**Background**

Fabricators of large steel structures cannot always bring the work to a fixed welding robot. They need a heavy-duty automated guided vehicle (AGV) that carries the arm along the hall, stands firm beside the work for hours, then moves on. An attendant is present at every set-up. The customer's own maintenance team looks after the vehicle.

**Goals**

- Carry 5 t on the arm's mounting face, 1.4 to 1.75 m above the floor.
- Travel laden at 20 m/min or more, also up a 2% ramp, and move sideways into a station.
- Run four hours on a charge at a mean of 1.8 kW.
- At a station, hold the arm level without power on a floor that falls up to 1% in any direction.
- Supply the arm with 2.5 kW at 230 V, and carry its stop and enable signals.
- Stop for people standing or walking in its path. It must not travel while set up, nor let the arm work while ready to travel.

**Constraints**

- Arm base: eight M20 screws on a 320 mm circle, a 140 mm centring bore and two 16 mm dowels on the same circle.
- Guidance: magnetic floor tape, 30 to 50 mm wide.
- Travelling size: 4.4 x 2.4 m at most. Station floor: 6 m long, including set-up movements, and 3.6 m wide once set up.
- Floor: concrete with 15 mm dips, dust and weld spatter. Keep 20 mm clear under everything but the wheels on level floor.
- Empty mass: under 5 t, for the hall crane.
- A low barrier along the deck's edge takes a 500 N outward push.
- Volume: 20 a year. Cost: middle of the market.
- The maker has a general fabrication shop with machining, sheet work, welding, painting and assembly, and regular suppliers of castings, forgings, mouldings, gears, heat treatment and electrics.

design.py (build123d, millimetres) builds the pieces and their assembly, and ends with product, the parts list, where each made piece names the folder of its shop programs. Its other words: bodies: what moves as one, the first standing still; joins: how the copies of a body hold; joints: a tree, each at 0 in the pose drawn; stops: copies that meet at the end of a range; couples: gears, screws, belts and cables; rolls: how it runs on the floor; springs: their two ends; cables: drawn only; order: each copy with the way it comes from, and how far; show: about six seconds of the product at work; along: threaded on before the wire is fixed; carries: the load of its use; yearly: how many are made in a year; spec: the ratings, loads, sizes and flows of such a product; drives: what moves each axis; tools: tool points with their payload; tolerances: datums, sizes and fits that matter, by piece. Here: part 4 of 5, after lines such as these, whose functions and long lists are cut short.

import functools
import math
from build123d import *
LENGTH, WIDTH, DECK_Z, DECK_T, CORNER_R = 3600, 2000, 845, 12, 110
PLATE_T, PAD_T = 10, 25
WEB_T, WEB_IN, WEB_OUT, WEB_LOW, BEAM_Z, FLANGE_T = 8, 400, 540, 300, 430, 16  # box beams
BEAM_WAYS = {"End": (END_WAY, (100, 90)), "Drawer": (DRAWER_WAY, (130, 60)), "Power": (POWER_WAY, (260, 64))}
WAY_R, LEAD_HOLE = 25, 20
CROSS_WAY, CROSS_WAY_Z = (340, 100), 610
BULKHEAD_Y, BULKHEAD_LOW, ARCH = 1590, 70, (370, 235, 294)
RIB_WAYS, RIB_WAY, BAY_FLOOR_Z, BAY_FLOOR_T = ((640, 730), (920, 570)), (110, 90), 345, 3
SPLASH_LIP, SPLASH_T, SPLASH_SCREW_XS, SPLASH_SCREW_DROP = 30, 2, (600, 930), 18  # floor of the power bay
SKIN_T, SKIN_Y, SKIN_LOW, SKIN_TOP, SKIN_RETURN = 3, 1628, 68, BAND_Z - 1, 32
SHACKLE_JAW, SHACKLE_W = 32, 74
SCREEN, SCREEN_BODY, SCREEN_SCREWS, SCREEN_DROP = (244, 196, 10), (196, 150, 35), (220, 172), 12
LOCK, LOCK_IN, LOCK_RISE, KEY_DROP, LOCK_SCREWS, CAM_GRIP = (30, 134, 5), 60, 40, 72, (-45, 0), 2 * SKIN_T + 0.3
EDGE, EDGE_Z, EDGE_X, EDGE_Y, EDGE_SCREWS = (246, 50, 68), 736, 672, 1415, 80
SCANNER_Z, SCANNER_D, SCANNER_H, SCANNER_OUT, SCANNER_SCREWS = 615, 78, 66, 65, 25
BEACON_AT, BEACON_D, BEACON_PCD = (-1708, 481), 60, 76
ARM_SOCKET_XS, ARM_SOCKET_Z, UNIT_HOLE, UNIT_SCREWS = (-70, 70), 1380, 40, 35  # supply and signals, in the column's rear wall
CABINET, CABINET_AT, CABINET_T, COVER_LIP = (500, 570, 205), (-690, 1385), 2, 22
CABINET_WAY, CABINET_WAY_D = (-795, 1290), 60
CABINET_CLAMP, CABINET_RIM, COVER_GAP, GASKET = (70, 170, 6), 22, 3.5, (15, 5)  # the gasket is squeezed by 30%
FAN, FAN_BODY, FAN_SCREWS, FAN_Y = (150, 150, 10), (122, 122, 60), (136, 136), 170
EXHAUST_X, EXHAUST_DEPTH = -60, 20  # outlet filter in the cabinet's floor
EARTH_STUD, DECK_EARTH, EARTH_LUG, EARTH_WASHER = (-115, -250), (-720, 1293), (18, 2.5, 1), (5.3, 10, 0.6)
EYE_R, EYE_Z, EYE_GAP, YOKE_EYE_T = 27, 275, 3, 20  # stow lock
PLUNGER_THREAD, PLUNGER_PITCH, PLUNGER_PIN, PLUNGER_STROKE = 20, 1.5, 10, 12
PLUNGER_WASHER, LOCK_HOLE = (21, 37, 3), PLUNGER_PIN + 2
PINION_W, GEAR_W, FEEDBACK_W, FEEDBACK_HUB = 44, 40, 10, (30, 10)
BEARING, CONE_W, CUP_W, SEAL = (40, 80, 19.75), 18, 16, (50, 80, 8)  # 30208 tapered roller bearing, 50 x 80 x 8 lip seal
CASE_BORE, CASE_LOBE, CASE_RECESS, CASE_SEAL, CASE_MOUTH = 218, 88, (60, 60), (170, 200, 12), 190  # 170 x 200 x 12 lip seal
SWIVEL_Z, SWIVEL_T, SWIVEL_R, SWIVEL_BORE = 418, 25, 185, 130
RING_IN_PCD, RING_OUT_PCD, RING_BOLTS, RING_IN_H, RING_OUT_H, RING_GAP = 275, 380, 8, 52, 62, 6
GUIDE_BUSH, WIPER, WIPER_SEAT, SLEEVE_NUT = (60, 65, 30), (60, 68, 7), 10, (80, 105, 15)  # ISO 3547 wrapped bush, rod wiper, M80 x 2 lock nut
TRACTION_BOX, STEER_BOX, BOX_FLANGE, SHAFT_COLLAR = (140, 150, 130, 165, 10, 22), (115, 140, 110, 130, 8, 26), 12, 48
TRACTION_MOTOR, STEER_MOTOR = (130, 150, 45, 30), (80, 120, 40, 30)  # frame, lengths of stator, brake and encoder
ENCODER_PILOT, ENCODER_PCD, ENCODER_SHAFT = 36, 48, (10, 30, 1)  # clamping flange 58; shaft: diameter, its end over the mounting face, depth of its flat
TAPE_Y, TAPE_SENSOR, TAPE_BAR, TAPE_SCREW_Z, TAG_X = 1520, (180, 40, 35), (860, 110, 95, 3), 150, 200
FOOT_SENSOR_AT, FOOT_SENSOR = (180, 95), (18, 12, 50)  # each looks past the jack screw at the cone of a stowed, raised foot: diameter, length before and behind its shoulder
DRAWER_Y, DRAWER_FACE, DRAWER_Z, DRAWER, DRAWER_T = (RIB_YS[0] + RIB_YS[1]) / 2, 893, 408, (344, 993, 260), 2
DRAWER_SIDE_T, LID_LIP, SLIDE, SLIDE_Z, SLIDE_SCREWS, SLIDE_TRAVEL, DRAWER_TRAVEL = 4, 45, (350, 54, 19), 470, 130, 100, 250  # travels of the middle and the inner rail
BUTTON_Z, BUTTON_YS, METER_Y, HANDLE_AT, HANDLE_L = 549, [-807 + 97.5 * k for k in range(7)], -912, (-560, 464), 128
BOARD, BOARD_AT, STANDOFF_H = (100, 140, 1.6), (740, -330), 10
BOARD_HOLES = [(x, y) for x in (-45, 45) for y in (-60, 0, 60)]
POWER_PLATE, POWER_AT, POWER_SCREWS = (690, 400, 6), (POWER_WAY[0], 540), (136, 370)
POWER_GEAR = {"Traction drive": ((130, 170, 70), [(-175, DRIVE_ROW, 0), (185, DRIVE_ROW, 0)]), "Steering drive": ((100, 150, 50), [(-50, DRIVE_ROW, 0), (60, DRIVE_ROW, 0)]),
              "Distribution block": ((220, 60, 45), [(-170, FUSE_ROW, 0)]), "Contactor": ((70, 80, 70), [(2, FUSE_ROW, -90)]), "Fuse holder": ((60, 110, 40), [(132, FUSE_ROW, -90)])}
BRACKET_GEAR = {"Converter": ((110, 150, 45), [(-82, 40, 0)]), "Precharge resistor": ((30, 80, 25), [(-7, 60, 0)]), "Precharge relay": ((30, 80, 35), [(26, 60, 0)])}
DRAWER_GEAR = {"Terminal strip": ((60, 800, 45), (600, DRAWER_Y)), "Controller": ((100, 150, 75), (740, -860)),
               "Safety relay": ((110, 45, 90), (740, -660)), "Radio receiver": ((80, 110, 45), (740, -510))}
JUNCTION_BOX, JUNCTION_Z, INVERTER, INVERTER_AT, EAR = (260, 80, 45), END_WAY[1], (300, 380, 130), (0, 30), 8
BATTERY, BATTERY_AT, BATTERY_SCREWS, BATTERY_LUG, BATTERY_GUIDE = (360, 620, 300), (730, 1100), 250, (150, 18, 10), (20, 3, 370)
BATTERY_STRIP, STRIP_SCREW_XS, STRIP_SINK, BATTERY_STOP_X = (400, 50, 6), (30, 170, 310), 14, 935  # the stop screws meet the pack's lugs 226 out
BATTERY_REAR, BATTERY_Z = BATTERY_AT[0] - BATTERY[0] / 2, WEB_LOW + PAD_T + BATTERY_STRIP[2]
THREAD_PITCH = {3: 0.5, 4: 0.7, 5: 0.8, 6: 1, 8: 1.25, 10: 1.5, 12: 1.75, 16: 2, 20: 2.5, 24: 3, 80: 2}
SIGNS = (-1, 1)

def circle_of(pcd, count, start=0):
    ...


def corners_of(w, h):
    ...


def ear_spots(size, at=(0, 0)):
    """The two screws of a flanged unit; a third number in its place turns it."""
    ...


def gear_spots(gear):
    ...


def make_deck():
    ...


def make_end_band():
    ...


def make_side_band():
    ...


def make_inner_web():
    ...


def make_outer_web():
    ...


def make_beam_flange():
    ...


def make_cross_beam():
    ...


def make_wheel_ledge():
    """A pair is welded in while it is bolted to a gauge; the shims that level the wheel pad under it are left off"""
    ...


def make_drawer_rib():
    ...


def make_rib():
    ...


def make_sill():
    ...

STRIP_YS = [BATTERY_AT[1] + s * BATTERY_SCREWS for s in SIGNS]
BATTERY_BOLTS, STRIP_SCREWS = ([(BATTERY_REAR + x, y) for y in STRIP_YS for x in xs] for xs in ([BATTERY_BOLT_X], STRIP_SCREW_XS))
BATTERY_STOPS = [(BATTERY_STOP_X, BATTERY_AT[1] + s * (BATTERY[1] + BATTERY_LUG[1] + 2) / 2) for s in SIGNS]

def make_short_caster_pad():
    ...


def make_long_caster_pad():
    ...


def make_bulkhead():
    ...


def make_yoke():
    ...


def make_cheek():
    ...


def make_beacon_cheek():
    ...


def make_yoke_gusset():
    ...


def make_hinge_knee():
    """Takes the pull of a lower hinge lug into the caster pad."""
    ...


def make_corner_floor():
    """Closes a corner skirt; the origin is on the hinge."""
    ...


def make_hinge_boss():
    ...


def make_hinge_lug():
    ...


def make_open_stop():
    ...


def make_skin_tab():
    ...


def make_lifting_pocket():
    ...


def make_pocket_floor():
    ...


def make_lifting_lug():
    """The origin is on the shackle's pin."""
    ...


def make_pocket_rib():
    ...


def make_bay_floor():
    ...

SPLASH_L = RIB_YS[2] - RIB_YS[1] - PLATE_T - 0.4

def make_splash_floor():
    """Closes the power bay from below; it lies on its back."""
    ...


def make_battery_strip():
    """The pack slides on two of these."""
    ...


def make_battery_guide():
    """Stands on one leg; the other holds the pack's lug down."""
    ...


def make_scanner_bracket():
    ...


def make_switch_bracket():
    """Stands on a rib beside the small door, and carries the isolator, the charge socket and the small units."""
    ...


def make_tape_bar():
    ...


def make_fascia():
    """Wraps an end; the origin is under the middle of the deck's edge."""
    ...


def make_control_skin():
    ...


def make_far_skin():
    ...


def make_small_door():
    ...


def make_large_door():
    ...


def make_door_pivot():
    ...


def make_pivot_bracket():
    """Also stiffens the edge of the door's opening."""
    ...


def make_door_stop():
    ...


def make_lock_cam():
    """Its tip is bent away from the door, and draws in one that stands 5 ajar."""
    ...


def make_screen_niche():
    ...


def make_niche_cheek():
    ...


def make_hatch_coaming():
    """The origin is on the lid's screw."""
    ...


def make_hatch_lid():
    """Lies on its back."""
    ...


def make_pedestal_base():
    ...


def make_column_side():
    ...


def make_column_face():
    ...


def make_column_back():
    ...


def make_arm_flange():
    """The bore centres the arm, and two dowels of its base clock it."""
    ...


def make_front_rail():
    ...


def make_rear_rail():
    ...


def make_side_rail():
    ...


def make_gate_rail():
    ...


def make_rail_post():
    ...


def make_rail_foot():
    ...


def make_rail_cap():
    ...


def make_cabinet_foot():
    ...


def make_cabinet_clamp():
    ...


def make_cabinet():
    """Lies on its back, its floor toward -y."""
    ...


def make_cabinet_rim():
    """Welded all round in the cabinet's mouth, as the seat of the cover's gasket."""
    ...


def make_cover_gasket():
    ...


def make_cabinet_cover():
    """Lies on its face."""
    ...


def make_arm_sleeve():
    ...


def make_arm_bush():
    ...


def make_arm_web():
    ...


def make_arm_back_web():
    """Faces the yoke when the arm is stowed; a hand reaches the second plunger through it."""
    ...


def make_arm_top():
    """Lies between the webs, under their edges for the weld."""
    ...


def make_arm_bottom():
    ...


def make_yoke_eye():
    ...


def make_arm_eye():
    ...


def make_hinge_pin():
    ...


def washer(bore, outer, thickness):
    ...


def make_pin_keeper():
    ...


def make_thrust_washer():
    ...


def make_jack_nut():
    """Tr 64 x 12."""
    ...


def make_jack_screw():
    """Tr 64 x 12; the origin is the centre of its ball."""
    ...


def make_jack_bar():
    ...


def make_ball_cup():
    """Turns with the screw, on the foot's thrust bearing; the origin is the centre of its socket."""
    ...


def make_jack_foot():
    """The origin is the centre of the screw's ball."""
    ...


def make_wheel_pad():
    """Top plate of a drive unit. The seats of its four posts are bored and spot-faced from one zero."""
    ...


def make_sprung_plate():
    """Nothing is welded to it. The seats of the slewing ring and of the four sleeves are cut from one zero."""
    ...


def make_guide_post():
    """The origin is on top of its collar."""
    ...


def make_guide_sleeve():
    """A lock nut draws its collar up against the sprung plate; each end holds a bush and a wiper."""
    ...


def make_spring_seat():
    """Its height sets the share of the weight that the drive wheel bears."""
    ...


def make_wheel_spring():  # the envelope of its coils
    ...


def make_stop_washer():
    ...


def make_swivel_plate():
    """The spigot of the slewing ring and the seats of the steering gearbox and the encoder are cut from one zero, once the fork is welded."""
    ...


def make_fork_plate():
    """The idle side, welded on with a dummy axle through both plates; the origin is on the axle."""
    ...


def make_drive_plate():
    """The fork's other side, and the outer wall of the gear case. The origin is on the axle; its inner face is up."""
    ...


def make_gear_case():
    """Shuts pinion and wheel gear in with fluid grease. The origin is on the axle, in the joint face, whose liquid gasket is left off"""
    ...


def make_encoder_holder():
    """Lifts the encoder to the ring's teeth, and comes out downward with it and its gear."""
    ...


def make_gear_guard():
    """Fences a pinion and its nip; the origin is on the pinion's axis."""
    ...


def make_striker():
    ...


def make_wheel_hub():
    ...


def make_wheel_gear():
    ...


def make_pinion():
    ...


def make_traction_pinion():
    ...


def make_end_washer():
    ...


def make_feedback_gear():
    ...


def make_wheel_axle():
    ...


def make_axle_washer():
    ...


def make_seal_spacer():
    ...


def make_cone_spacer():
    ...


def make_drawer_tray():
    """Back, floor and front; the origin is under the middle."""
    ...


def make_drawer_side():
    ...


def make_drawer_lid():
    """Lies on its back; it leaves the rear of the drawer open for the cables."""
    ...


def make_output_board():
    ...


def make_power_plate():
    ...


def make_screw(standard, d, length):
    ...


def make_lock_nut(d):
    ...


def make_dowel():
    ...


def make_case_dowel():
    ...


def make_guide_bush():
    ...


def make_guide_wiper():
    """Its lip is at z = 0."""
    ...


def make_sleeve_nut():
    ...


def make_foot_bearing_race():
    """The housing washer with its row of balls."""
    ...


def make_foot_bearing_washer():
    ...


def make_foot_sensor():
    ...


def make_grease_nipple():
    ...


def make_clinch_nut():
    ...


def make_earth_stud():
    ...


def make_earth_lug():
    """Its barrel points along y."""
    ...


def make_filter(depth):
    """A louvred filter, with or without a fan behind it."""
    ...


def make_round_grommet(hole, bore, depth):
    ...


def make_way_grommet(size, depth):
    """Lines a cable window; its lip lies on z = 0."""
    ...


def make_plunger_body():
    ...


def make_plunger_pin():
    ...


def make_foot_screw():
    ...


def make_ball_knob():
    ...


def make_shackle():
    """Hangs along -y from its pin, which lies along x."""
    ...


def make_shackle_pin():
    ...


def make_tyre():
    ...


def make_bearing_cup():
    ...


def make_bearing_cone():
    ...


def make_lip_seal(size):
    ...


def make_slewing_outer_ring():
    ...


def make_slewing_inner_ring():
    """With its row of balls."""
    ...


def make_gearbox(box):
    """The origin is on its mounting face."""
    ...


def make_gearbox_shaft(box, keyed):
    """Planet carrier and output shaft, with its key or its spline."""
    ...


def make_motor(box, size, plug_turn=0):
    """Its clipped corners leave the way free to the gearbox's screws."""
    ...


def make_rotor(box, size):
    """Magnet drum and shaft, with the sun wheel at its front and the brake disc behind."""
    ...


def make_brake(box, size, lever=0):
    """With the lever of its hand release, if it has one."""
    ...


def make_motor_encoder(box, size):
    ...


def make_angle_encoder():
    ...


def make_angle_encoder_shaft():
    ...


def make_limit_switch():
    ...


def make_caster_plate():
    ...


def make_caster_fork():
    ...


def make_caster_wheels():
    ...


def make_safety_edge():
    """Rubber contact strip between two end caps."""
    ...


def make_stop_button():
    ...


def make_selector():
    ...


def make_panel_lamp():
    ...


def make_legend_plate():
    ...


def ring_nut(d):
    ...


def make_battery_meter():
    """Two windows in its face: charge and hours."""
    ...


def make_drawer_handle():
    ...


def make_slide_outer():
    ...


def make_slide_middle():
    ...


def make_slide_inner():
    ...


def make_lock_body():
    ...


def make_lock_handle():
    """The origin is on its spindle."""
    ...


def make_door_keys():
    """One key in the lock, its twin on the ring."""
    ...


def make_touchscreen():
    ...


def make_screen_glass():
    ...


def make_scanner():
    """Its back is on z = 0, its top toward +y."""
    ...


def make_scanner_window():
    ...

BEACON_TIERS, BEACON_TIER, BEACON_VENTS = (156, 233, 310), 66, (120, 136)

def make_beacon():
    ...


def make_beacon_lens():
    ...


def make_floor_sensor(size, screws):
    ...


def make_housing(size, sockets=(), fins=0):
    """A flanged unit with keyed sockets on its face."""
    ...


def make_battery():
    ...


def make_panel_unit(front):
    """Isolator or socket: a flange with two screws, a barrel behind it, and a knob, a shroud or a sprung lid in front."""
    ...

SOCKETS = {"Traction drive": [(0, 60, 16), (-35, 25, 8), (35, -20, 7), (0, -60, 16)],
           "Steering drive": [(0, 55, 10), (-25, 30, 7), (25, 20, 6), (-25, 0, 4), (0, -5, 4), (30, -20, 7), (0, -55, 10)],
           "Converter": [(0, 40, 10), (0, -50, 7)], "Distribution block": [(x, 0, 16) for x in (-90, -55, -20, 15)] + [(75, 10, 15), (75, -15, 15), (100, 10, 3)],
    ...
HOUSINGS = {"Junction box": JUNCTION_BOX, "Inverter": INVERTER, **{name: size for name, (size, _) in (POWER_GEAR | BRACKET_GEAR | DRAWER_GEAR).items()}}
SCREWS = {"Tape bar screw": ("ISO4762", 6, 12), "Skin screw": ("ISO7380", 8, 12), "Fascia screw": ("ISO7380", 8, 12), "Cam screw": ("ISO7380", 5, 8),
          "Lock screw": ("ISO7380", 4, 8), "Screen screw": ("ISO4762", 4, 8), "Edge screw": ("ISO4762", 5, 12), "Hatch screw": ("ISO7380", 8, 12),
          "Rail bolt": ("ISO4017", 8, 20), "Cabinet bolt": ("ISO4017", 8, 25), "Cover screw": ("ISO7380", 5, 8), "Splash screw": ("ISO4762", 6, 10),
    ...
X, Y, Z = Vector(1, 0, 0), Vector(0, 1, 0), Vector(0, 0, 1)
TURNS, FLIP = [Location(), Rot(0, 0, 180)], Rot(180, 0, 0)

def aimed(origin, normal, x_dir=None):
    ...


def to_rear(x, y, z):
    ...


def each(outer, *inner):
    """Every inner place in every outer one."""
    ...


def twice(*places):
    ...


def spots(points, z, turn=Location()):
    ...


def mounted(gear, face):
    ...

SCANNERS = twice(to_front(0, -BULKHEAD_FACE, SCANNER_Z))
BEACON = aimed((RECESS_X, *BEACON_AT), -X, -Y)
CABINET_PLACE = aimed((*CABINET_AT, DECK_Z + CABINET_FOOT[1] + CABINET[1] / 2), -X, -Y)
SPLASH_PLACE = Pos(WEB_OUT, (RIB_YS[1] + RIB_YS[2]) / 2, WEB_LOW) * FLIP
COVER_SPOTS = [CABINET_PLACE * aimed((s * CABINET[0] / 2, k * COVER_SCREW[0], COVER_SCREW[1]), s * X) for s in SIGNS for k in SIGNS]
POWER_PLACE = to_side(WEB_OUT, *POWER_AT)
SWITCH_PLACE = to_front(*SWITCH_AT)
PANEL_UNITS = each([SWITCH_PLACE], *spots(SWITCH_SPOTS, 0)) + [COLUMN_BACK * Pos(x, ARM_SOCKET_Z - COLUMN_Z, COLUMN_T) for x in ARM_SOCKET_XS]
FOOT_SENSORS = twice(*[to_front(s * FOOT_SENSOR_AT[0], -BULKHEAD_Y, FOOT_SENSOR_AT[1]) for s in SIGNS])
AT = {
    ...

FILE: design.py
    "Drawer gear screw": spots([spot for size, at in DRAWER_GEAR.values() for spot in ear_spots(size, at)], DRAWER_Z + DRAWER_T + 3),
    "Standoff": each([Pos(*BOARD_AT)], *spots(BOARD_HOLES, DRAWER_Z)),
    "Output board": [Pos(*BOARD_AT, DRAWER_Z + STANDOFF_H)],
    "Board screw": each([Pos(*BOARD_AT)], *spots(BOARD_HOLES, DRAWER_Z + STANDOFF_H + BOARD[2])),

    "Power plate": [POWER_PLACE],
    "Power plate screw": each([POWER_PLACE], *spots(corners_of(*POWER_SCREWS), POWER_PLATE[2])),
    **mounted(POWER_GEAR, POWER_PLACE * Pos(0, 0, POWER_PLATE[2])),
    **mounted(BRACKET_GEAR, SWITCH_PLACE),
    "Power gear screw": each([POWER_PLACE], *spots(gear_spots(POWER_GEAR), POWER_PLATE[2] + 3)) + each([SWITCH_PLACE], *spots(gear_spots(BRACKET_GEAR), 3)),
    "Splash floor": [SPLASH_PLACE],
    "Splash screw": [SPLASH_PLACE * aimed((x - WEB_OUT, s * (SPLASH_L / 2 - SPLASH_T), SPLASH_SCREW_DROP), -s * Y) for s in SIGNS for x in SPLASH_SCREW_XS],
    "Isolator": PANEL_UNITS[:1],
    "Charge socket": PANEL_UNITS[1:2],
    "Signal socket": PANEL_UNITS[2:3],
    "Arm socket": PANEL_UNITS[3:],
    "Socket screw": each(PANEL_UNITS, *[Pos(s * UNIT_SCREWS, 0, 4) for s in SIGNS]),
    "Battery strip": spots([(BATTERY_REAR, y) for y in STRIP_YS], WEB_LOW + PAD_T),
    "Strip screw": spots(STRIP_SCREWS, BATTERY_Z - STRIP_SINK / 2 + 1.12 * SCREWS["Strip screw"][1]),
    "Battery": [Pos(*BATTERY_AT, BATTERY_Z)],
    "Battery bolt": spots(BATTERY_BOLTS, BATTERY_Z + 5),
    "Battery stop": spots(BATTERY_STOPS, WEB_LOW + PAD_T),
    "Inverter": [CABINET_PLACE * Pos(*INVERTER_AT, CABINET_T)],
    "Inverter screw": each([CABINET_PLACE], *spots(ear_spots(INVERTER, INVERTER_AT), CABINET_T + 3)),
    "Clinch nut": spots([spot for size, at in DRAWER_GEAR.values() for spot in ear_spots(size, at)], DRAWER_Z, FLIP)
                  + each([CABINET_PLACE], *spots(ear_spots(INVERTER, INVERTER_AT), 0, FLIP)) + each(COVER_SPOTS, Pos(0, 0, -CABINET_T) * FLIP),
    "Junction box": twice(to_rear(0, -BULKHEAD_Y, JUNCTION_Z)),
    "Junction screw": each(twice(to_rear(0, -BULKHEAD_Y, JUNCTION_Z)), *spots(ear_spots(JUNCTION_BOX), 3)),
    "Scanner": each(SCANNERS, Pos(0, 0, 3)),
    "Scanner window": each(SCANNERS, Pos(0, 0, 3)),
    "Scanner screw": each(SCANNERS, *[Pos(s * SCANNER_SCREWS, 0, -PLATE_T) * FLIP for s in SIGNS]),
    "Stack light": [BEACON],
    **{f"{colour} lens": [BEACON * Pos(0, 0, z)] for colour, z in zip(("Green", "Amber", "Red"), BEACON_TIERS)},
    "Stack light screw": each([BEACON], *spots(circle_of(BEACON_PCD, 3, 90), 8)),
    "Tape sensor": twice(Pos(0, -TAPE_Y, BULKHEAD_LOW)),
    "Tag reader": [Pos(TAG_X, -TAPE_Y, BULKHEAD_LOW)],
    "Foot sensor": FOOT_SENSORS,
    "Sensor nut": each(FOOT_SENSORS, Pos(0, 0, -TAPE_BAR[3]) * FLIP),
    "Sensor screw": twice(*[Pos(s * 70, -TAPE_Y, BULKHEAD_LOW + TAPE_BAR[3]) for s in SIGNS]) + [Pos(TAG_X + s * 28, -TAPE_Y, BULKHEAD_LOW + TAPE_BAR[3]) for s in SIGNS],
}


def copies(piece, name):
    return [place * piece for place in AT[name]]


if __name__ == "__main__":
    assembly = Compound(children=[
        *copies(make_deck(), "Deck"),  # Deck
        *copies(make_end_band(), "End band"),  # End band
        *copies(make_side_band(), "Side band"),  # Side band
        *copies(make_inner_web(), "Inner web"),  # Inner web
        *copies(make_outer_web(), "Outer web"),  # Outer web
        *copies(make_beam_flange(), "Beam flange"),  # Beam flange
        *copies(make_cross_beam(), "Cross beam"),  # Cross beam
        *copies(make_wheel_ledge(), "Wheel ledge"),  # Wheel ledge
        *copies(make_drawer_rib(), "Drawer rib"),  # Drawer rib
        *copies(make_rib(), "Rib"),  # Rib
        *copies(make_sill(), "Sill"),  # Sill
        *copies(make_short_caster_pad(), "Short caster pad"),  # Short caster pad
        *copies(make_long_caster_pad(), "Long caster pad"),  # Long caster pad
        *copies(make_bulkhead(), "Bulkhead"),  # Bulkhead
        *copies(make_hinge_knee(), "Hinge knee"),  # Hinge knee
        *copies(make_yoke(), "Yoke"),  # Yoke
        *copies(make_cheek(), "Cheek"),  # Cheek
        *copies(make_beacon_cheek(), "Beacon cheek"),  # Beacon cheek
        *copies(make_yoke_gusset(), "Yoke gusset"),  # Yoke gusset
        *copies(make_corner_floor(), "Corner floor"),  # Corner floor
        *copies(make_hinge_boss(), "Hinge boss"),  # Hinge boss
        *copies(make_hinge_lug(), "Hinge lug"),  # Hinge lug
        *copies(make_open_stop(), "Open stop"),  # Open stop
        *copies(make_yoke_eye(), "Yoke eye"),  # Yoke eye
        *copies(make_skin_tab(), "Skin tab"),  # Skin tab
        *copies(make_hatch_coaming(), "Hatch coaming"),  # Hatch coaming
        *copies(make_lifting_pocket(), "Lifting pocket"),  # Lifting pocket
        *copies(make_pocket_floor(), "Pocket floor"),  # Pocket floor
        *copies(make_lifting_lug(), "Lifting lug"),  # Lifting lug
        *copies(make_pocket_rib(), "Pocket rib"),  # Pocket rib
        *copies(make_shackle(), "Shackle"),  # Shackle
        *copies(make_shackle_pin(), "Shackle pin"),  # Shackle pin
        *copies(make_bay_floor(), "Bay floor"),  # Bay floor
        *copies(make_battery_guide(), "Battery guide"),  # Battery guide
        *copies(make_scanner_bracket(), "Scanner bracket"),  # Scanner bracket
        *copies(make_switch_bracket(), "Switch bracket"),  # Switch bracket
        *copies(make_tape_bar(), "Tape bar"),  # Tape bar
        *copies(make_screw(*SCREWS["Tape bar screw"]), "Tape bar screw"),  # Tape bar screw
        *copies(make_way_grommet(BEAM_WAYS["End"][1], WEB_T), "End way grommet"),  # End way grommet
        *copies(make_way_grommet(BEAM_WAYS["Drawer"][1], WEB_T), "Drawer way grommet"),  # Drawer way grommet
        *copies(make_way_grommet(BEAM_WAYS["Power"][1], WEB_T), "Power way grommet"),  # Power way grommet
        *copies(make_way_grommet(RIB_WAY, PLATE_T), "Rib grommet"),  # Rib grommet
        *copies(make_way_grommet(CROSS_WAY, PLATE_T), "Cross way grommet"),  # Cross way grommet
        *copies(make_round_grommet(LEAD_HOLE, 5.2, PLATE_T), "Lead grommet"),  # Lead grommet
        *copies(make_fascia(), "Fascia"),  # Fascia
        *copies(make_control_skin(), "Control skin"),  # Control skin
        *copies(make_far_skin(), "Far skin"),  # Far skin
        *copies(make_screw(*SCREWS["Skin screw"]), "Skin screw"),  # Skin screw
        *copies(make_screw(*SCREWS["Fascia screw"]), "Fascia screw"),  # Fascia screw
        *copies(make_small_door(), "Small door"),  # Small door
        *copies(make_large_door(), "Large door"),  # Large door
        *copies(make_door_pivot(), "Door pivot"),  # Door pivot
        *copies(make_pivot_bracket(), "Pivot bracket"),  # Pivot bracket
        *copies(make_door_stop(), "Door stop"),  # Door stop
        *copies(make_lock_body(), "Lock body"),  # Lock body
        *copies(make_lock_handle(), "Lock handle"),  # Lock handle
        *copies(make_door_keys(), "Door keys"),  # Door keys
        *copies(make_lock_cam(), "Lock cam"),  # Lock cam
        *copies(make_screw(*SCREWS["Cam screw"]), "Cam screw"),  # Cam screw
        *copies(make_screw(*SCREWS["Lock screw"]), "Lock screw"),  # Lock screw
        *copies(make_screen_niche(), "Screen niche"),  # Screen niche
        *copies(make_niche_cheek(), "Niche cheek"),  # Niche cheek
        *copies(make_touchscreen(), "Touchscreen"),  # Touchscreen
        *copies(make_screen_glass(), "Screen glass"),  # Screen glass
        *copies(make_screw(*SCREWS["Screen screw"]), "Screen screw"),  # Screen screw
        *copies(make_safety_edge(), "Safety edge"),  # Safety edge
        *copies(make_screw(*SCREWS["Edge screw"]), "Edge screw"),  # Edge screw
        *copies(make_legend_plate(), "Stop legend"),  # Stop legend
        *copies(make_stop_button(), "Stop button"),  # Stop button
        *copies(ring_nut(22), "Stop button nut"),  # Stop button nut
        *copies(make_hatch_lid(), "Hatch lid"),  # Hatch lid
        *copies(make_screw(*SCREWS["Hatch screw"]), "Hatch screw"),  # Hatch screw
        *copies(make_pedestal_base(), "Pedestal base"),  # Pedestal base
        *copies(make_column_side(), "Column side"),  # Column side
        *copies(make_column_face(), "Column face"),  # Column face
        *copies(make_column_back(), "Column back"),  # Column back
        *copies(make_arm_flange(), "Arm flange"),  # Arm flange
        *copies(make_front_rail(), "Front rail"),  # Front rail
        *copies(make_rear_rail(), "Rear rail"),  # Rear rail
        *copies(make_side_rail(), "Side rail"),  # Side rail
        *copies(make_gate_rail(), "Gate rail"),  # Gate rail
        *copies(make_rail_post(), "Rail post"),  # Rail post
        *copies(make_rail_foot(), "Rail foot"),  # Rail foot
        *copies(make_rail_cap(), "Rail cap"),  # Rail cap
        *copies(make_screw(*SCREWS["Rail bolt"]), "Rail bolt"),  # Rail bolt
        *copies(make_cabinet_foot(), "Cabinet foot"),  # Cabinet foot
        *copies(make_round_grommet(CABINET_WAY_D, 40, DECK_T), "Deck grommet"),  # Deck grommet
        *copies(make_cabinet(), "Cabinet"),  # Cabinet
        *copies(make_cabinet_rim(), "Cabinet rim"),  # Cabinet rim
        *copies(make_round_grommet(CABINET_WAY_D, 40, CABINET_T), "Cabinet grommet"),  # Cabinet grommet
        *copies(make_cabinet_clamp(), "Cabinet clamp"),  # Cabinet clamp
        *copies(make_screw(*SCREWS["Cabinet bolt"]), "Cabinet bolt"),  # Cabinet bolt
        *copies(make_lock_nut(8), "Cabinet nut"),  # Cabinet nut
        *copies(make_cabinet_cover(), "Cabinet cover"),  # Cabinet cover
        *copies(make_cover_gasket(), "Cover gasket"),  # Cover gasket
        *copies(make_screw(*SCREWS["Cover screw"]), "Cover screw"),  # Cover screw
        *copies(make_filter(FAN_BODY[2]), "Filter fan"),  # Filter fan
        *copies(make_filter(EXHAUST_DEPTH), "Exhaust filter"),  # Exhaust filter
        *copies(make_screw(*SCREWS["Fan screw"]), "Fan screw"),  # Fan screw
        *copies(make_earth_stud(), "Earth stud"),  # Earth stud
        *copies(washer(*EARTH_WASHER), "Earth washer"),  # Earth washer
        *copies(make_earth_lug(), "Earth lug"),  # Earth lug
        *copies(make_lock_nut(5), "Earth nut"),  # Earth nut
        *copies(make_screw(*SCREWS["Earth screw"]), "Earth screw"),  # Earth screw
        *copies(make_arm_sleeve(), "Arm sleeve"),  # Arm sleeve
        *copies(make_grease_nipple(), "Grease nipple"),  # Grease nipple
        *copies(make_arm_bush(), "Arm bush"),  # Arm bush
        *copies(make_thrust_washer(), "Thrust washer"),  # Thrust washer
        *copies(make_arm_web(), "Arm web"),  # Arm web
        *copies(make_arm_back_web(), "Arm back web"),  # Arm back web
        *copies(make_arm_top(), "Arm top"),  # Arm top
        *copies(make_arm_bottom(), "Arm bottom"),  # Arm bottom
        *copies(make_arm_eye(), "Arm eye"),  # Arm eye
        *copies(make_plunger_body(), "Plunger body"),  # Plunger body
        *copies(make_plunger_pin(), "Plunger pin"),  # Plunger pin
        *copies(make_plunger_body(), "Work plunger body"),  # Work plunger body
        *copies(make_plunger_pin(), "Work plunger pin"),  # Work plunger pin
        *copies(washer(*PLUNGER_WASHER), "Plunger washer"),  # Plunger washer
        *copies(make_hinge_pin(), "Hinge pin"),  # Hinge pin
        *copies(make_pin_keeper(), "Pin keeper"),  # Pin keeper
        *copies(make_screw(*SCREWS["Keeper screw"]), "Keeper screw"),  # Keeper screw
        *copies(make_screw(*SCREWS["Boss screw"]), "Boss screw"),  # Boss screw
        *copies(make_jack_nut(), "Jack nut"),  # Jack nut
        *copies(make_jack_screw(), "Jack screw"),  # Jack screw
        *copies(make_jack_bar(), "Jack bar"),  # Jack bar
        *copies(make_screw(*SCREWS["Bar screw"]), "Bar screw"),  # Bar screw
        *copies(make_ball_knob(), "Ball knob"),  # Ball knob
        *copies(make_jack_foot(), "Jack foot"),  # Jack foot
        *copies(make_ball_cup(), "Ball cup"),  # Ball cup
        *copies(make_foot_bearing_race(), "Foot bearing race"),  # Foot bearing race
        *copies(make_foot_bearing_washer(), "Foot bearing washer"),  # Foot bearing washer
        *copies(make_foot_screw(), "Foot screw"),  # Foot screw
        *copies(make_wheel_pad(), "Wheel pad"),  # Wheel pad
        *copies(make_screw(*SCREWS["Pad bolt"]), "Pad bolt"),  # Pad bolt
        *copies(make_guide_post(), "Guide post"),  # Guide post
        *copies(make_screw(*SCREWS["Post bolt"]), "Post bolt"),  # Post bolt
        *copies(make_spring_seat(), "Spring seat"),  # Spring seat
        *copies(make_wheel_spring(), "Wheel spring"),  # Wheel spring
        *copies(make_stop_washer(), "Stop washer"),  # Stop washer
        *copies(make_screw(*SCREWS["Stop bolt"]), "Stop bolt"),  # Stop bolt
        *copies(make_sprung_plate(), "Sprung plate"),  # Sprung plate
        *copies(make_guide_sleeve(), "Guide sleeve"),  # Guide sleeve
        *copies(make_sleeve_nut(), "Sleeve nut"),  # Sleeve nut
        *copies(make_guide_bush(), "Guide bush"),  # Guide bush
        *copies(make_guide_wiper(), "Guide wiper"),  # Guide wiper
        *copies(make_limit_switch(), "Limit switch"),  # Limit switch
        *copies(make_screw(*SCREWS["Steering stop"]), "Steering stop"),  # Steering stop
        *copies(make_slewing_outer_ring(), "Slewing outer ring"),  # Slewing outer ring
        *copies(make_screw(*SCREWS["Outer ring screw"]), "Outer ring screw"),  # Outer ring screw
        *copies(make_slewing_inner_ring(), "Slewing inner ring"),  # Slewing inner ring
        *copies(make_screw(*SCREWS["Inner ring screw"]), "Inner ring screw"),  # Inner ring screw
        *copies(make_swivel_plate(), "Swivel plate"),  # Swivel plate
        *copies(make_fork_plate(), "Fork plate"),  # Fork plate
        *copies(make_drive_plate(), "Drive plate"),  # Drive plate
        *copies(make_gear_case(), "Gear case"),  # Gear case
        *copies(make_lip_seal(CASE_SEAL), "Case seal"),  # Case seal
        *copies(make_screw(*SCREWS["Case screw"]), "Case screw"),  # Case screw
        *copies(make_screw(*SCREWS["Case plug"]), "Case plug"),  # Case plug
        *copies(make_case_dowel(), "Case dowel"),  # Case dowel
        *copies(make_gear_guard(), "Gear guard"),  # Gear guard
        *copies(make_round_grommet(SWIVEL_BORE, SWIVEL_BORE - 10, SWIVEL_T), "Throat grommet"),  # Throat grommet
        *copies(make_striker(), "Striker"),  # Striker
        *copies(make_wheel_axle(), "Wheel axle"),  # Wheel axle
        *copies(make_axle_washer(), "Axle washer"),  # Axle washer
        *copies(make_lock_nut(24), "Axle nut"),  # Axle nut

        *copies(make_cone_spacer(), "Cone spacer"),  # Cone spacer
        *copies(make_seal_spacer(), "Seal spacer"),  # Seal spacer
        *copies(make_bearing_cone(), "Bearing cone"),  # Bearing cone
        *copies(make_bearing_cup(), "Bearing cup"),  # Bearing cup
        *copies(make_lip_seal(SEAL), "Hub seal"),  # Hub seal
        *copies(make_wheel_hub(), "Wheel hub"),  # Wheel hub
        *copies(make_tyre(), "Tyre"),  # Tyre
        *copies(make_wheel_gear(), "Wheel gear"),  # Wheel gear
        *copies(make_screw(*SCREWS["Gear screw"]), "Gear screw"),  # Gear screw
        *copies(make_dowel(), "Gear dowel"),  # Gear dowel
        *copies(make_gearbox(TRACTION_BOX), "Traction gearbox"),  # Traction gearbox
        *copies(make_gearbox_shaft(TRACTION_BOX, keyed=False), "Traction shaft"),  # Traction shaft
        *copies(make_motor(TRACTION_BOX, TRACTION_MOTOR, plug_turn=-90), "Traction motor"),  # Traction motor
        *copies(make_rotor(TRACTION_BOX, TRACTION_MOTOR), "Traction rotor"),  # Traction rotor
        *copies(make_brake(TRACTION_BOX, TRACTION_MOTOR, lever=70), "Traction brake"),  # Traction brake
        *copies(make_motor_encoder(TRACTION_BOX, TRACTION_MOTOR), "Traction motor encoder"),  # Traction motor encoder
        *copies(make_gearbox(STEER_BOX), "Steering gearbox"),  # Steering gearbox
        *copies(make_gearbox_shaft(STEER_BOX, keyed=True), "Steering shaft"),  # Steering shaft
        *copies(make_motor(STEER_BOX, STEER_MOTOR), "Steering motor"),  # Steering motor
        *copies(make_rotor(STEER_BOX, STEER_MOTOR), "Steering rotor"),  # Steering rotor
        *copies(make_brake(STEER_BOX, STEER_MOTOR), "Steering brake"),  # Steering brake
        *copies(make_motor_encoder(STEER_BOX, STEER_MOTOR), "Steering motor encoder"),  # Steering motor encoder
        *copies(make_screw(*SCREWS["Gearbox screw"]), "Gearbox screw"),  # Gearbox screw
        *copies(make_screw(*SCREWS["Steering gearbox screw"]), "Steering gearbox screw"),  # Steering gearbox screw
        *copies(make_traction_pinion(), "Traction pinion"),  # Traction pinion
        *copies(make_pinion(), "Pinion"),  # Pinion
        *copies(make_end_washer(), "End washer"),  # End washer
        *copies(make_screw(*SCREWS["End bolt"]), "End bolt"),  # End bolt
        *copies(make_encoder_holder(), "Encoder holder"),  # Encoder holder
        *copies(make_screw(*SCREWS["Holder screw"]), "Holder screw"),  # Holder screw
        *copies(make_angle_encoder(), "Angle encoder"),  # Angle encoder
        *copies(make_angle_encoder_shaft(), "Angle encoder shaft"),  # Angle encoder shaft
        *copies(make_screw(*SCREWS["Encoder screw"]), "Encoder screw"),  # Encoder screw
        *copies(make_feedback_gear(), "Feedback gear"),  # Feedback gear
        *copies(make_screw(*SCREWS["Feedback screw"]), "Feedback screw"),  # Feedback screw
        *copies(make_caster_plate(), "Caster plate"),  # Caster plate
        *copies(make_caster_fork(), "Caster fork"),  # Caster fork
        *copies(make_caster_wheels(), "Caster wheels"),  # Caster wheels
        *copies(make_screw(*SCREWS["Caster bolt"]), "Caster bolt"),  # Caster bolt
        *copies(make_drawer_tray(), "Drawer tray"),  # Drawer tray
        *copies(make_drawer_side(), "Drawer side"),  # Drawer side
        *copies(make_drawer_lid(), "Drawer lid"),  # Drawer lid
        *copies(make_screw(*SCREWS["Lid screw"]), "Lid screw"),  # Lid screw
        *copies(make_slide_outer(), "Slide outer"),  # Slide outer
        *copies(make_slide_middle(), "Slide middle"),  # Slide middle
        *copies(make_slide_inner(), "Slide inner"),  # Slide inner
        *copies(make_screw(*SCREWS["Slide screw"]), "Slide screw"),  # Slide screw
        *copies(make_screw(*SCREWS["Runner screw"]), "Runner screw"),  # Runner screw
        *copies(make_drawer_handle(), "Drawer handle"),  # Drawer handle
        *copies(make_screw(*SCREWS["Handle screw"]), "Handle screw"),  # Handle screw
        *copies(make_battery_meter(), "Battery meter"),  # Battery meter
        *copies(ring_nut(52), "Meter nut"),  # Meter nut
        *copies(make_legend_plate(), "Legend plate"),  # Legend plate
        *copies(make_panel_lamp(), "Buzzer"),  # Buzzer
        *copies(make_panel_lamp(), "Power lamp"),  # Power lamp
        *copies(make_selector(), "Selector"),  # Selector
        *copies(make_stop_button(), "Panel stop button"),  # Panel stop button
        *copies(ring_nut(22), "Panel nut"),  # Panel nut
        *copies(make_housing(HOUSINGS["Terminal strip"], SOCKETS["Terminal strip"]), "Terminal strip"),  # Terminal strip
        *copies(make_housing(HOUSINGS["Controller"], SOCKETS["Controller"]), "Controller"),  # Controller
        *copies(make_housing(HOUSINGS["Safety relay"], SOCKETS["Safety relay"]), "Safety relay"),  # Safety relay
        *copies(make_housing(HOUSINGS["Radio receiver"], SOCKETS["Radio receiver"]), "Radio receiver"),  # Radio receiver
        *copies(make_screw(*SCREWS["Drawer gear screw"]), "Drawer gear screw"),  # Drawer gear screw
        *copies(washer(3, 4.2, STANDOFF_H), "Standoff"),  # Standoff
        *copies(make_output_board(), "Output board"),  # Output board
        *copies(make_screw(*SCREWS["Board screw"]), "Board screw"),  # Board screw
        *copies(make_power_plate(), "Power plate"),  # Power plate
        *copies(make_screw(*SCREWS["Power plate screw"]), "Power plate screw"),  # Power plate screw
        *copies(make_housing(HOUSINGS["Traction drive"], SOCKETS["Traction drive"], 6), "Traction drive"),  # Traction drive
        *copies(make_housing(HOUSINGS["Steering drive"], SOCKETS["Steering drive"], 6), "Steering drive"),  # Steering drive
        *copies(make_housing(HOUSINGS["Converter"], SOCKETS["Converter"], 6), "Converter"),  # Converter
        *copies(make_housing(HOUSINGS["Distribution block"], SOCKETS["Distribution block"]), "Distribution block"),  # Distribution block
        *copies(make_housing(HOUSINGS["Contactor"], SOCKETS["Contactor"]), "Contactor"),  # Contactor
        *copies(make_housing(HOUSINGS["Precharge resistor"], SOCKETS["Precharge resistor"]), "Precharge resistor"),  # Precharge resistor
        *copies(make_housing(HOUSINGS["Precharge relay"], SOCKETS["Precharge relay"]), "Precharge relay"),  # Precharge relay
        *copies(make_housing(HOUSINGS["Fuse holder"], SOCKETS["Fuse holder"]), "Fuse holder"),  # Fuse holder
        *copies(make_screw(*SCREWS["Power gear screw"]), "Power gear screw"),  # Power gear screw
        *copies(make_splash_floor(), "Splash floor"),  # Splash floor
        *copies(make_screw(*SCREWS["Splash screw"]), "Splash screw"),  # Splash screw
        *copies(make_panel_unit("knob"), "Isolator"),  # Isolator
        *copies(make_panel_unit("shroud"), "Charge socket"),  # Charge socket
        *copies(make_panel_unit("lid"), "Signal socket"),  # Signal socket
        *copies(make_panel_unit("lid"), "Arm socket"),  # Arm socket
        *copies(make_screw(*SCREWS["Socket screw"]), "Socket screw"),  # Socket screw
        *copies(make_battery_strip(), "Battery strip"),  # Battery strip
        *copies(make_screw(*SCREWS["Strip screw"]), "Strip screw"),  # Strip screw
        *copies(make_battery(), "Battery"),  # Battery
        *copies(make_screw(*SCREWS["Battery bolt"]), "Battery bolt"),  # Battery bolt
        *copies(make_screw(*SCREWS["Battery stop"]), "Battery stop"),  # Battery stop
        *copies(make_housing(HOUSINGS["Inverter"], SOCKETS["Inverter"], 6), "Inverter"),  # Inverter
        *copies(make_screw(*SCREWS["Inverter screw"]), "Inverter screw"),  # Inverter screw
        *copies(make_clinch_nut(), "Clinch nut"),  # Clinch nut
        *copies(make_housing(HOUSINGS["Junction box"], SOCKETS["Junction box"]), "Junction box"),  # Junction box
        *copies(make_screw(*SCREWS["Junction screw"]), "Junction screw"),  # Junction screw
        *copies(make_scanner(), "Scanner"),  # Scanner
        *copies(make_scanner_window(), "Scanner window"),  # Scanner window
        *copies(make_screw(*SCREWS["Scanner screw"]), "Scanner screw"),  # Scanner screw
        *copies(make_beacon(), "Stack light"),  # Stack light
        *copies(make_beacon_lens(), "Green lens"),  # Green lens
        *copies(make_beacon_lens(), "Amber lens"),  # Amber lens
        *copies(make_beacon_lens(), "Red lens"),  # Red lens
        *copies(make_screw(*SCREWS["Stack light screw"]), "Stack light screw"),  # Stack light screw
        *copies(make_floor_sensor(TAPE_SENSOR, 70), "Tape sensor"),  # Tape sensor
        *copies(make_floor_sensor((80, 56, 30), 28), "Tag reader"),  # Tag reader
        *copies(make_foot_sensor(), "Foot sensor"),  # Foot sensor
        *copies(ring_nut(FOOT_SENSOR[0]), "Sensor nut"),  # Sensor nut
        *copies(make_screw(*SCREWS["Sensor screw"]), "Sensor screw"),  # Sensor screw
    ])


# ---- The product

STEEL, S355, SHEET, C45, ALLOY = "mild steel S235", "structural steel S355", "steel DC01", "steel C45", "alloy steel 42CrMo4"
BRONZE, ALUMINIUM, HARD_ALUMINIUM, ACETAL = "phosphor bronze", "aluminium 5052-H32", "aluminium 6061-T6", "acetal (POM)"
YELLOW, RED, BLACK, GREY, BEIGE = "#f0ac0e paint", "#b0221b paint", "#1d1d1f paint", "#bcbfbd paint", "#cfc6b8 paint"
ZINC, BLACKENED, DARK, PALE = "zinc steel", "blackened steel", "#1c1c1e plastic", "#d9d9d6 plastic"
PLACE = {f"{name}-{k}": place for name, places in AT.items() for k, place in enumerate(places, 1)}
UP, DOWN = (0, 0, 1), (0, 0, -1)


def every(*names):
    return [f"{name}-{k + 1}" for name in names for k in range(len(AT[name]))]


def share(k, parts, *names):
    """The k-th of equal shares of these pieces' copies."""
    return [copy for name in names for i, copy in enumerate(every(name)) if i * parts // len(AT[name]) == k]


def point(place, *local):
    return [round(v, 3) for v in (place * Pos(*local)).position]


def heading(place, local=UP):
    return [round(v, 6) + 0 for v in (place * Pos(*local)).position - place.position]


def made(name, material, finish, folder=None):
    return {name: {"folder": folder or name.lower().replace(" ", "_"), "material": material, "finish": finish}}


def bought(name, finish, grams, *threads, material=None):
    return {"bought": name, "finish": finish, "grams": grams, **({"material": material} if material else {}), **({"threads": list(threads)} if threads else {})}


def thread(d, start, end, male=False, pitch=None):
    return {"male": male, "d": d, "pitch": pitch or THREAD_PITCH[d], "from": list(start), "to": list(end)}


def tapped(d, points, start, end):
    return [thread(d, (x, y, start), (x, y, end)) for x, y in points]


def pair_of(x):
    return [(s * x, 0) for s in SIGNS]


def gear_motor(kind, name, box, kilos):
    case, shaft, stator, rotor, brake, encoder = (1000 * kg for kg in kilos)
    top = box[5] + PINION_W - 1
    return {f"{kind} gearbox": bought(name, "aluminium", case), f"{kind} shaft": bought(name, "steel", shaft, thread(12, (0, 0, top), (0, 0, top - 28))),
            f"{kind} motor": bought(name, BLACK, stator), f"{kind} rotor": bought(name, "steel", rotor),
            f"{kind} brake": bought(name, "#55585c paint", brake), f"{kind} motor encoder": bought(name, DARK, encoder)}


BARREL, BARREL_NUT = thread(22, (0, 0, 0), (0, 0, -16), True, 1), thread(22, (0, 0, 0), (0, 0, 7), pitch=1)
SLEWING = "sealed ball slewing bearing 230 x 440, outer gear module 4, 108 teeth"
PLUNGER = "spring indexing plunger M20x1.5 with rest detent, pin 10"
CASTER = "twin-wheel swivel caster 250 x 80, polyurethane, trail 90, 4 t"
DRAWER_SLIDE = "full-extension drawer slide 350 x 54 x 19 with lock-in latch, 90 kg"
DOOR_LOCK = "flush swing-handle cabinet lock with detent, quarter turn"
ANGLE_ENCODER = "absolute multiturn encoder 58, clamping flange, shaft 10 x 20 with flat, CANopen, 24 V"
STACK_LIGHT = "LED stack light 60, three tiers, 24 V 6 W"
SCANNER = "safety laser scanner 270 deg, 24 V 4 W"
TOUCHSCREEN = "touchscreen 10 inch, 24 V 8 W"
STOP_BUTTON = "emergency stop mushroom switch 22, two break contacts, 24 V"
TAPER_BEARING = "tapered roller bearing 30208"
THRUST_BEARING = "thrust ball bearing 51106"
PLUNGER_BODY = bought(PLUNGER, BLACKENED, 70, thread(PLUNGER_THREAD, (0, 0, 0), (0, 0, -YOKE_EYE_T), True, PLUNGER_PITCH))

pieces = {
    **made("Deck", STEEL, YELLOW),
    **made("End band", STEEL, YELLOW),
    **made("Side band", STEEL, YELLOW),
    **made("Inner web", STEEL, BLACK),
    **made("Outer web", STEEL, BLACK),
    **made("Beam flange", STEEL, BLACK),
    **made("Cross beam", STEEL, BLACK),
    **made("Wheel ledge", STEEL, BLACK),
    **made("Drawer rib", STEEL, BLACK),
    **made("Rib", STEEL, BLACK),
    **made("Sill", STEEL, BLACK),
    **made("Short caster pad", STEEL, BLACK),
    **made("Long caster pad", STEEL, BLACK),
    **made("Bulkhead", STEEL, RED),
    **made("Hinge knee", S355, BLACK),
    **made("Yoke", S355, YELLOW),
    **made("Cheek", STEEL, RED),
    **made("Beacon cheek", STEEL, RED),
    **made("Yoke gusset", STEEL, YELLOW),
    **made("Corner floor", STEEL, YELLOW),
    **made("Hinge boss", S355, YELLOW),
    **made("Hinge lug", S355, YELLOW),
    **made("Open stop", STEEL, YELLOW),
    **made("Yoke eye", STEEL, YELLOW),
    **made("Skin tab", STEEL, YELLOW),
    **made("Lifting pocket", STEEL, YELLOW),
    **made("Pocket floor", STEEL, YELLOW),
    **made("Lifting lug", S355, YELLOW),
    **made("Pocket rib", STEEL, BLACK),
    **made("Bay floor", STEEL, BLACK),
    **made("Battery guide", STEEL, BLACK),
    **made("Battery strip", ACETAL, "white plastic"),
    **made("Scanner bracket", STEEL, YELLOW),
    **made("Switch bracket", STEEL, BLACK),
    **made("Tape bar", ALUMINIUM, BLACK),
    **made("Fascia", STEEL, YELLOW),
    **made("Control skin", STEEL, YELLOW),
    **made("Far skin", STEEL, YELLOW),
    **made("Small door", S355, YELLOW),
    **made("Large door", S355, YELLOW),
    **made("Door pivot", S355, YELLOW),
    **made("Pivot bracket", STEEL, YELLOW),
    **made("Door stop", STEEL, YELLOW),
    **made("Lock cam", STEEL, ZINC),
    **made("Screen niche", SHEET, YELLOW),
    **made("Niche cheek", SHEET, YELLOW),
    **made("Hatch coaming", STEEL, YELLOW),
    **made("Hatch lid", STEEL, YELLOW),
    **made("Pedestal base", STEEL, YELLOW),
    **made("Column side", STEEL, YELLOW),
    **made("Column face", STEEL, YELLOW),
    **made("Column back", STEEL, YELLOW),
    **made("Arm flange", STEEL, YELLOW),
    **made("Front rail", STEEL, YELLOW),
    **made("Rear rail", STEEL, YELLOW),
    **made("Side rail", STEEL, YELLOW),
    **made("Gate rail", STEEL, YELLOW),
    **made("Rail post", S355, YELLOW),
    **made("Rail foot", S355, YELLOW),
    **made("Rail cap", STEEL, YELLOW),
    **made("Cabinet foot", STEEL, YELLOW),
    **made("Cabinet clamp", STEEL, ZINC),
    **made("Cabinet", SHEET, BEIGE),
    **made("Cabinet rim", SHEET, BEIGE),
    **made("Cabinet cover", SHEET, BEIGE),
    **made("Arm sleeve", S355, YELLOW),
    **made("Arm bush", BRONZE, BRONZE),
    **made("Thrust washer", S355, ZINC),
    **made("Arm web", S355, YELLOW),
    **made("Arm back web", S355, YELLOW),
    **made("Arm top", STEEL, YELLOW),
    **made("Arm bottom", STEEL, YELLOW),
    **made("Arm eye", STEEL, YELLOW),
    **made("Hinge pin", ALLOY, YELLOW),
    **made("Pin keeper", STEEL, ZINC),
    **made("Jack nut", S355, BLACK),
    **made("Jack screw", C45, "#4a3a33 blackened steel"),
    **made("Jack bar", C45, BLACKENED),
    **made("Jack foot", C45, "#2d302e paint"),
    **made("Ball cup", BRONZE, BRONZE),
    **made("Wheel pad", S355, BLACK),
    **made("Guide post", C45, "nickel"),
    **made("Spring seat", STEEL, ZINC),
    **made("Wheel spring", "spring steel", "#1f4fa0 paint"),
    **made("Stop washer", STEEL, ZINC),
    **made("Sprung plate", S355, BLACK),
    **made("Guide sleeve", S355, BLACK),
    **made("Swivel plate", S355, BLACK),
    **made("Fork plate", S355, BLACK),
    **made("Drive plate", S355, BLACK),
    **made("Gear case", HARD_ALUMINIUM, "aluminium"),
    **made("Encoder holder", HARD_ALUMINIUM, "aluminium"),
    **made("Gear guard", STEEL, BLACK),
    **made("Striker", STEEL, BLACK),
    **made("Wheel axle", ALLOY, BLACKENED),
    **made("Axle washer", STEEL, ZINC),
    **made("Cone spacer", C45, BLACKENED),
    **made("Seal spacer", C45, BLACKENED),
    **made("Wheel hub", C45, BLACK),
    **made("Wheel gear", ALLOY, BLACKENED),
    **made("Pinion", ALLOY, BLACKENED),
    **made("Traction pinion", ALLOY, BLACKENED),
    **made("End washer", STEEL, ZINC),
    **made("Feedback gear", ACETAL, "white plastic"),
    **made("Drawer tray", SHEET, GREY),
    **made("Drawer side", STEEL, GREY),
    **made("Drawer lid", SHEET, GREY),
    **made("Output board", "FR4", "green plastic"),
    **made("Power plate", ALUMINIUM, "aluminium"),
    **made("Splash floor", SHEET, BLACK),
    # Screws of the running gear, the hinges and the jacks go in with threadlocker, which is left off
    **{name: {"bought": "{} M{}x{}".format(*size)} for name, size in SCREWS.items()},
    "Plunger washer": {"bought": "ISO7089 M20"},
    "Axle nut": {"bought": "ISO7040 M24"},
    "Cabinet nut": {"bought": "ISO7040 M8"},
    "Earth nut": {"bought": "ISO7040 M5"},
    "Earth stud": {"bought": "STUD M5x12"},
    "Earth lug": bought("ring terminal M5 for 4 mm2", "tin", 2, material="copper"),
    "Earth washer": bought("serrated lock washer DIN 6798 A 5.3", ZINC, 0.3, material="spring steel"),  # on bare metal; the envelope of its teeth
    "Cover gasket": bought("self-adhesive closed-cell foam gasket {} x {}".format(*GASKET), "black rubber", 25, material="foam"),
    "Gear dowel": {"bought": "ISO2338 10x40"},
    "Case dowel": bought("pull-out dowel ISO 8735 8 m6 x 30", "steel", 10, material="steel"),
    "Clinch nut": {"bought": "CLINCH M5"},
    **{f"{name} way grommet": bought("rubber grommet {} x {}".format(*size), "black rubber", 12, material="rubber EPDM") for name, (_, size) in BEAM_WAYS.items()},
    **{f"{name} grommet": bought("rubber grommet {} x {}".format(*size), "black rubber", 12, material="rubber EPDM") for name, size in (("Rib", RIB_WAY), ("Cross way", CROSS_WAY))},
    "Throat grommet": bought(f"rubber grommet {SWIVEL_BORE} for a wall of {SWIVEL_T}", "black rubber", 50, material="rubber EPDM"),
    **{name: bought(f"rubber grommet {CABINET_WAY_D}, bore 40, for a wall of {wall}", "black rubber", 12, material="rubber EPDM") for name, wall in (("Deck grommet", DECK_T), ("Cabinet grommet", CABINET_T))},
    "Lead grommet": bought(f"rubber grommet {LEAD_HOLE} for a 5 mm cable", "black rubber", 5, material="rubber EPDM"),
    "Standoff": {"bought": f"STANDOFF M3x{STANDOFF_H}"},
    "Shackle": bought("bow shackle 4.75 t", "#6b5a50 steel", 800, thread(22, (SHACKLE_JAW / 2, 0, 0), (SHACKLE_W / 2, 0, 0), pitch=2.5), material="steel"),
    "Shackle pin": bought("screw pin 22 of a 4.75 t shackle", "#6b5a50 steel", 260, thread(22, (0, 0, -(SHACKLE_W + SHACKLE_JAW) / 2), (0, 0, -SHACKLE_W), True, 2.5), material="steel"),
    "Grease nipple": bought("flush grease nipple DIN 3405 M8", BLACKENED, 6, thread(8, (0, 0, 0), (0, 0, -7), True), material="steel"),
    **{name: PLUNGER_BODY for name in ("Plunger body", "Work plunger body")},
    **{name: bought(PLUNGER, DARK, 45) for name in ("Plunger pin", "Work plunger pin")},
    "Foot bearing race": bought(THRUST_BEARING, "steel", 40, material="steel"),
    "Foot bearing washer": bought(THRUST_BEARING, "steel", 23, material="steel"),
    "Guide bush": bought("PTFE-lined wrapped bush ISO 3547 60 x 65 x 30", "#8d8a80 steel", 115, material="steel"),
    "Guide wiper": bought("rod wiper 60 x 68 x 7, press-in", "black rubber", 12, material="rubber NBR"),
    "Sleeve nut": bought("slotted lock nut KM16, M80 x 2", BLACKENED, 400, thread(SLEEVE_NUT[0], (0, 0, 0), (0, 0, SLEEVE_NUT[2])), material="steel"),
    "Ball knob": bought("steel ball knob 44 with stud M12", BLACKENED, 360, thread(12, (0, 0, 0), (0, 0, -18), True), material="steel"),
    "Foot screw": bought("flanged shoulder screw 12 x M10", BLACKENED, 55, thread(10, (0, 0, 0), (0, 0, -16), True), material="steel"),
    "Slewing outer ring": bought(SLEWING, "steel", 24000, *tapped(12, circle_of(RING_OUT_PCD, RING_BOLTS, 22.5), RING_OUT_H, RING_OUT_H - 30), material="steel"),
    "Slewing inner ring": bought(SLEWING, "steel", 19000, material="steel"),
    "Bearing cone": bought(TAPER_BEARING, "steel", 290, material="steel"),
    "Bearing cup": bought(TAPER_BEARING, "steel", 130, material="steel"),
    "Hub seal": bought("radial shaft seal 50 x 80 x 8", "black rubber", 35, material="rubber NBR"),
    "Case seal": bought("radial shaft seal 170 x 200 x 12", "black rubber", 190, material="rubber NBR"),
    "Tyre": bought("cast polyurethane tyre 300 x 100 x 260, 93 Shore A, 2 t", "#8a2a1e plastic", 2100),
    # The traction gearbox bears the pinion's 7 kN (13 at peak) on tapered rollers; the spline's flanks take 30 MPa at peak.
    **gear_motor("Traction", "servo gear motor 48 V 2 kW 3000 rpm with planetary gearbox 140, 45:1, 14 kN radial, splined shaft, 24 V brake with hand release and encoder", TRACTION_BOX, (11, 4, 7.5, 3.5, 2.4, 0.5)),
    **gear_motor("Steering", "servo gear motor 48 V 750 W 3000 rpm with planetary gearbox 100:1, 24 V brake and encoder", STEER_BOX, (6, 2.7, 2.2, 1, 0.7, 0.3)),
    "Angle encoder": bought(ANGLE_ENCODER, "aluminium", 330, *tapped(4, circle_of(ENCODER_PCD, 3), 0, -8)),
    "Angle encoder shaft": bought(ANGLE_ENCODER, "steel", 70),
    "Limit switch": bought("inductive limit switch M18, range 8, 24 V", "nickel", 70, thread(18, (0, 0, 0), (0, 0, -PAD_T - 1), True, 1)),
    "Caster plate": bought(CASTER, BLACK, 8000),
    "Caster fork": bought(CASTER, BLACK, 10000),
    "Caster wheels": bought(CASTER, "#5a1f18 plastic", 27000),
    "Lock body": bought(DOOR_LOCK, "chrome", 130, *tapped(4, [(0, y) for y in LOCK_SCREWS], 0, LOCK[2])),
    "Lock handle": bought(DOOR_LOCK, "chrome", 100, thread(5, (0, 0, 0.2 - CAM_GRIP - SKIN_T), (0, 0, 10 - CAM_GRIP))),
    "Door keys": bought(DOOR_LOCK, "brass", 16),
    "Slide outer": bought(DRAWER_SLIDE, ZINC, 900, *tapped(6, pair_of(SLIDE_SCREWS), 0, 7)),
    "Slide middle": bought(DRAWER_SLIDE, ZINC, 400),
    "Slide inner": bought(DRAWER_SLIDE, ZINC, 450, *tapped(6, pair_of(SLIDE_SCREWS - 20), SLIDE[2], 9.1)),
    "Drawer handle": bought("bow handle 128", "chrome", 130, *tapped(5, pair_of(HANDLE_L / 2), 0, 12)),
    "Touchscreen": bought(TOUCHSCREEN, "#55535a plastic", 900, *tapped(4, corners_of(*SCREEN_SCREWS), 0, 7)),
    "Screen glass": bought(TOUCHSCREEN, "#2f3a3a plastic", 130),
    "Safety edge": bought("rubber safety edge switch 246 x 50 x 68 on an aluminium rail, 24 V", "#2a282c rubber", 520, *tapped(5, pair_of(EDGE_SCREWS), 0, 12)),
    "Stop button": bought(STOP_BUTTON, "#b8302a plastic", 70, BARREL),
    "Panel stop button": bought(STOP_BUTTON, "#b8302a plastic", 70, BARREL),
    "Selector": bought("selector switch 22, 24 V", DARK, 50, BARREL),
    "Buzzer": bought("flashing buzzer 22, 24 V 0.5 W", "#6e1420 plastic", 25, BARREL),
    "Power lamp": bought("LED pilot lamp 22, 24 V 0.5 W", "#f01810 plastic", 20, BARREL),
    "Battery meter": bought("battery meter 52 with CAN, 24 V", DARK, 110, thread(52, (0, 0, 0), (0, 0, -20), True, 1.5)),
    "Meter nut": bought("panel nut M52x1.5", DARK, 8, thread(52, (0, 0, 0), (0, 0, 7), pitch=1.5)),
    "Stop button nut": bought("panel nut M22x1", DARK, 3, BARREL_NUT),
    "Panel nut": bought("panel nut M22x1", DARK, 3, BARREL_NUT),
    "Stop legend": bought("legend plate 22", DARK, 3),
    "Legend plate": bought("legend plate 22", "#2b2a6e plastic", 3),
    "Terminal strip": bought("rail with plug-in terminals and fuses, 24 V 20 A", "#9a9c9e plastic", 1400),
    "Controller": bought("programmable vehicle controller with CAN, 24 V 10 W", "#3c4650 plastic", 600),
    "Safety relay": bought("configurable safety relay, 24 safe inputs, six two-channel outputs, 24 V 6 A", "#e3c410 plastic", 450),
    "Radio receiver": bought("radio remote receiver, 24 V 3 W", "#d9701a plastic", 300),
    "Traction drive": bought("servo drive 48 V 60 A, 150 A peak, 24 V logic supply, safe torque off, safe speed and direction", "aluminium", 2200),
    "Steering drive": bought("servo drive 48 V 25 A, 60 A peak, 24 V logic supply, safe torque off", "aluminium", 900),
    "Converter": bought("DC converter 48 V to 24 V 480 W", "aluminium", 1100),
    "Distribution block": bought("two-pole fused distribution block 60 V 400 A", DARK, 900),
    "Contactor": bought("main contactor 48 V 400 A, 24 V coil with suppressor", DARK, 600),
    "Precharge resistor": bought("precharge resistor 100 ohm 50 W", "brass", 60),
    "Precharge relay": bought("precharge relay 80 V 10 A, 24 V coil with suppressor", DARK, 70),
    "Fuse holder": bought("fuse holder with minus bar and branches of 160, 80, 15 and 5 A, 80 V", DARK, 450),
    "Isolator": bought("battery isolator switch 60 V 300 A", "#c0281e plastic", 300),
    "Charge socket": bought("charge socket 60 V 40 A", "#6d7075 plastic", 200),
    "Signal socket": bought("signal socket with sprung lid, 12 poles, 24 V, IP65", "#6d7075 plastic", 150),
    "Arm socket": bought("socket 230 V 16 A with earth and sprung lid, IP54", "#2456a6 plastic", 150),
    "Battery": bought("lithium iron phosphate battery pack 51.2 V 200 Ah with BMS protection, thermistors, 200 A main fuse and 50 A charge fuse", "#2c3440 paint", 98000),
    "Inverter": bought("inverter 48 V to 230 V 3000 W with breaker and residual-current trip", "aluminium", 9000),
    "Filter fan": bought("filter fan 150, IP54, 230 V 20 W, 60 m3/h", "#cfcfca plastic", 800, *tapped(4, corners_of(*FAN_SCREWS), 0, 7)),
    "Exhaust filter": bought("exhaust filter 150, IP54", "#cfcfca plastic", 150, *tapped(4, corners_of(*FAN_SCREWS), 0, 7)),
    "Junction box": bought("sensor junction box with M12 sockets, 24 V", "#77797c plastic", 700),
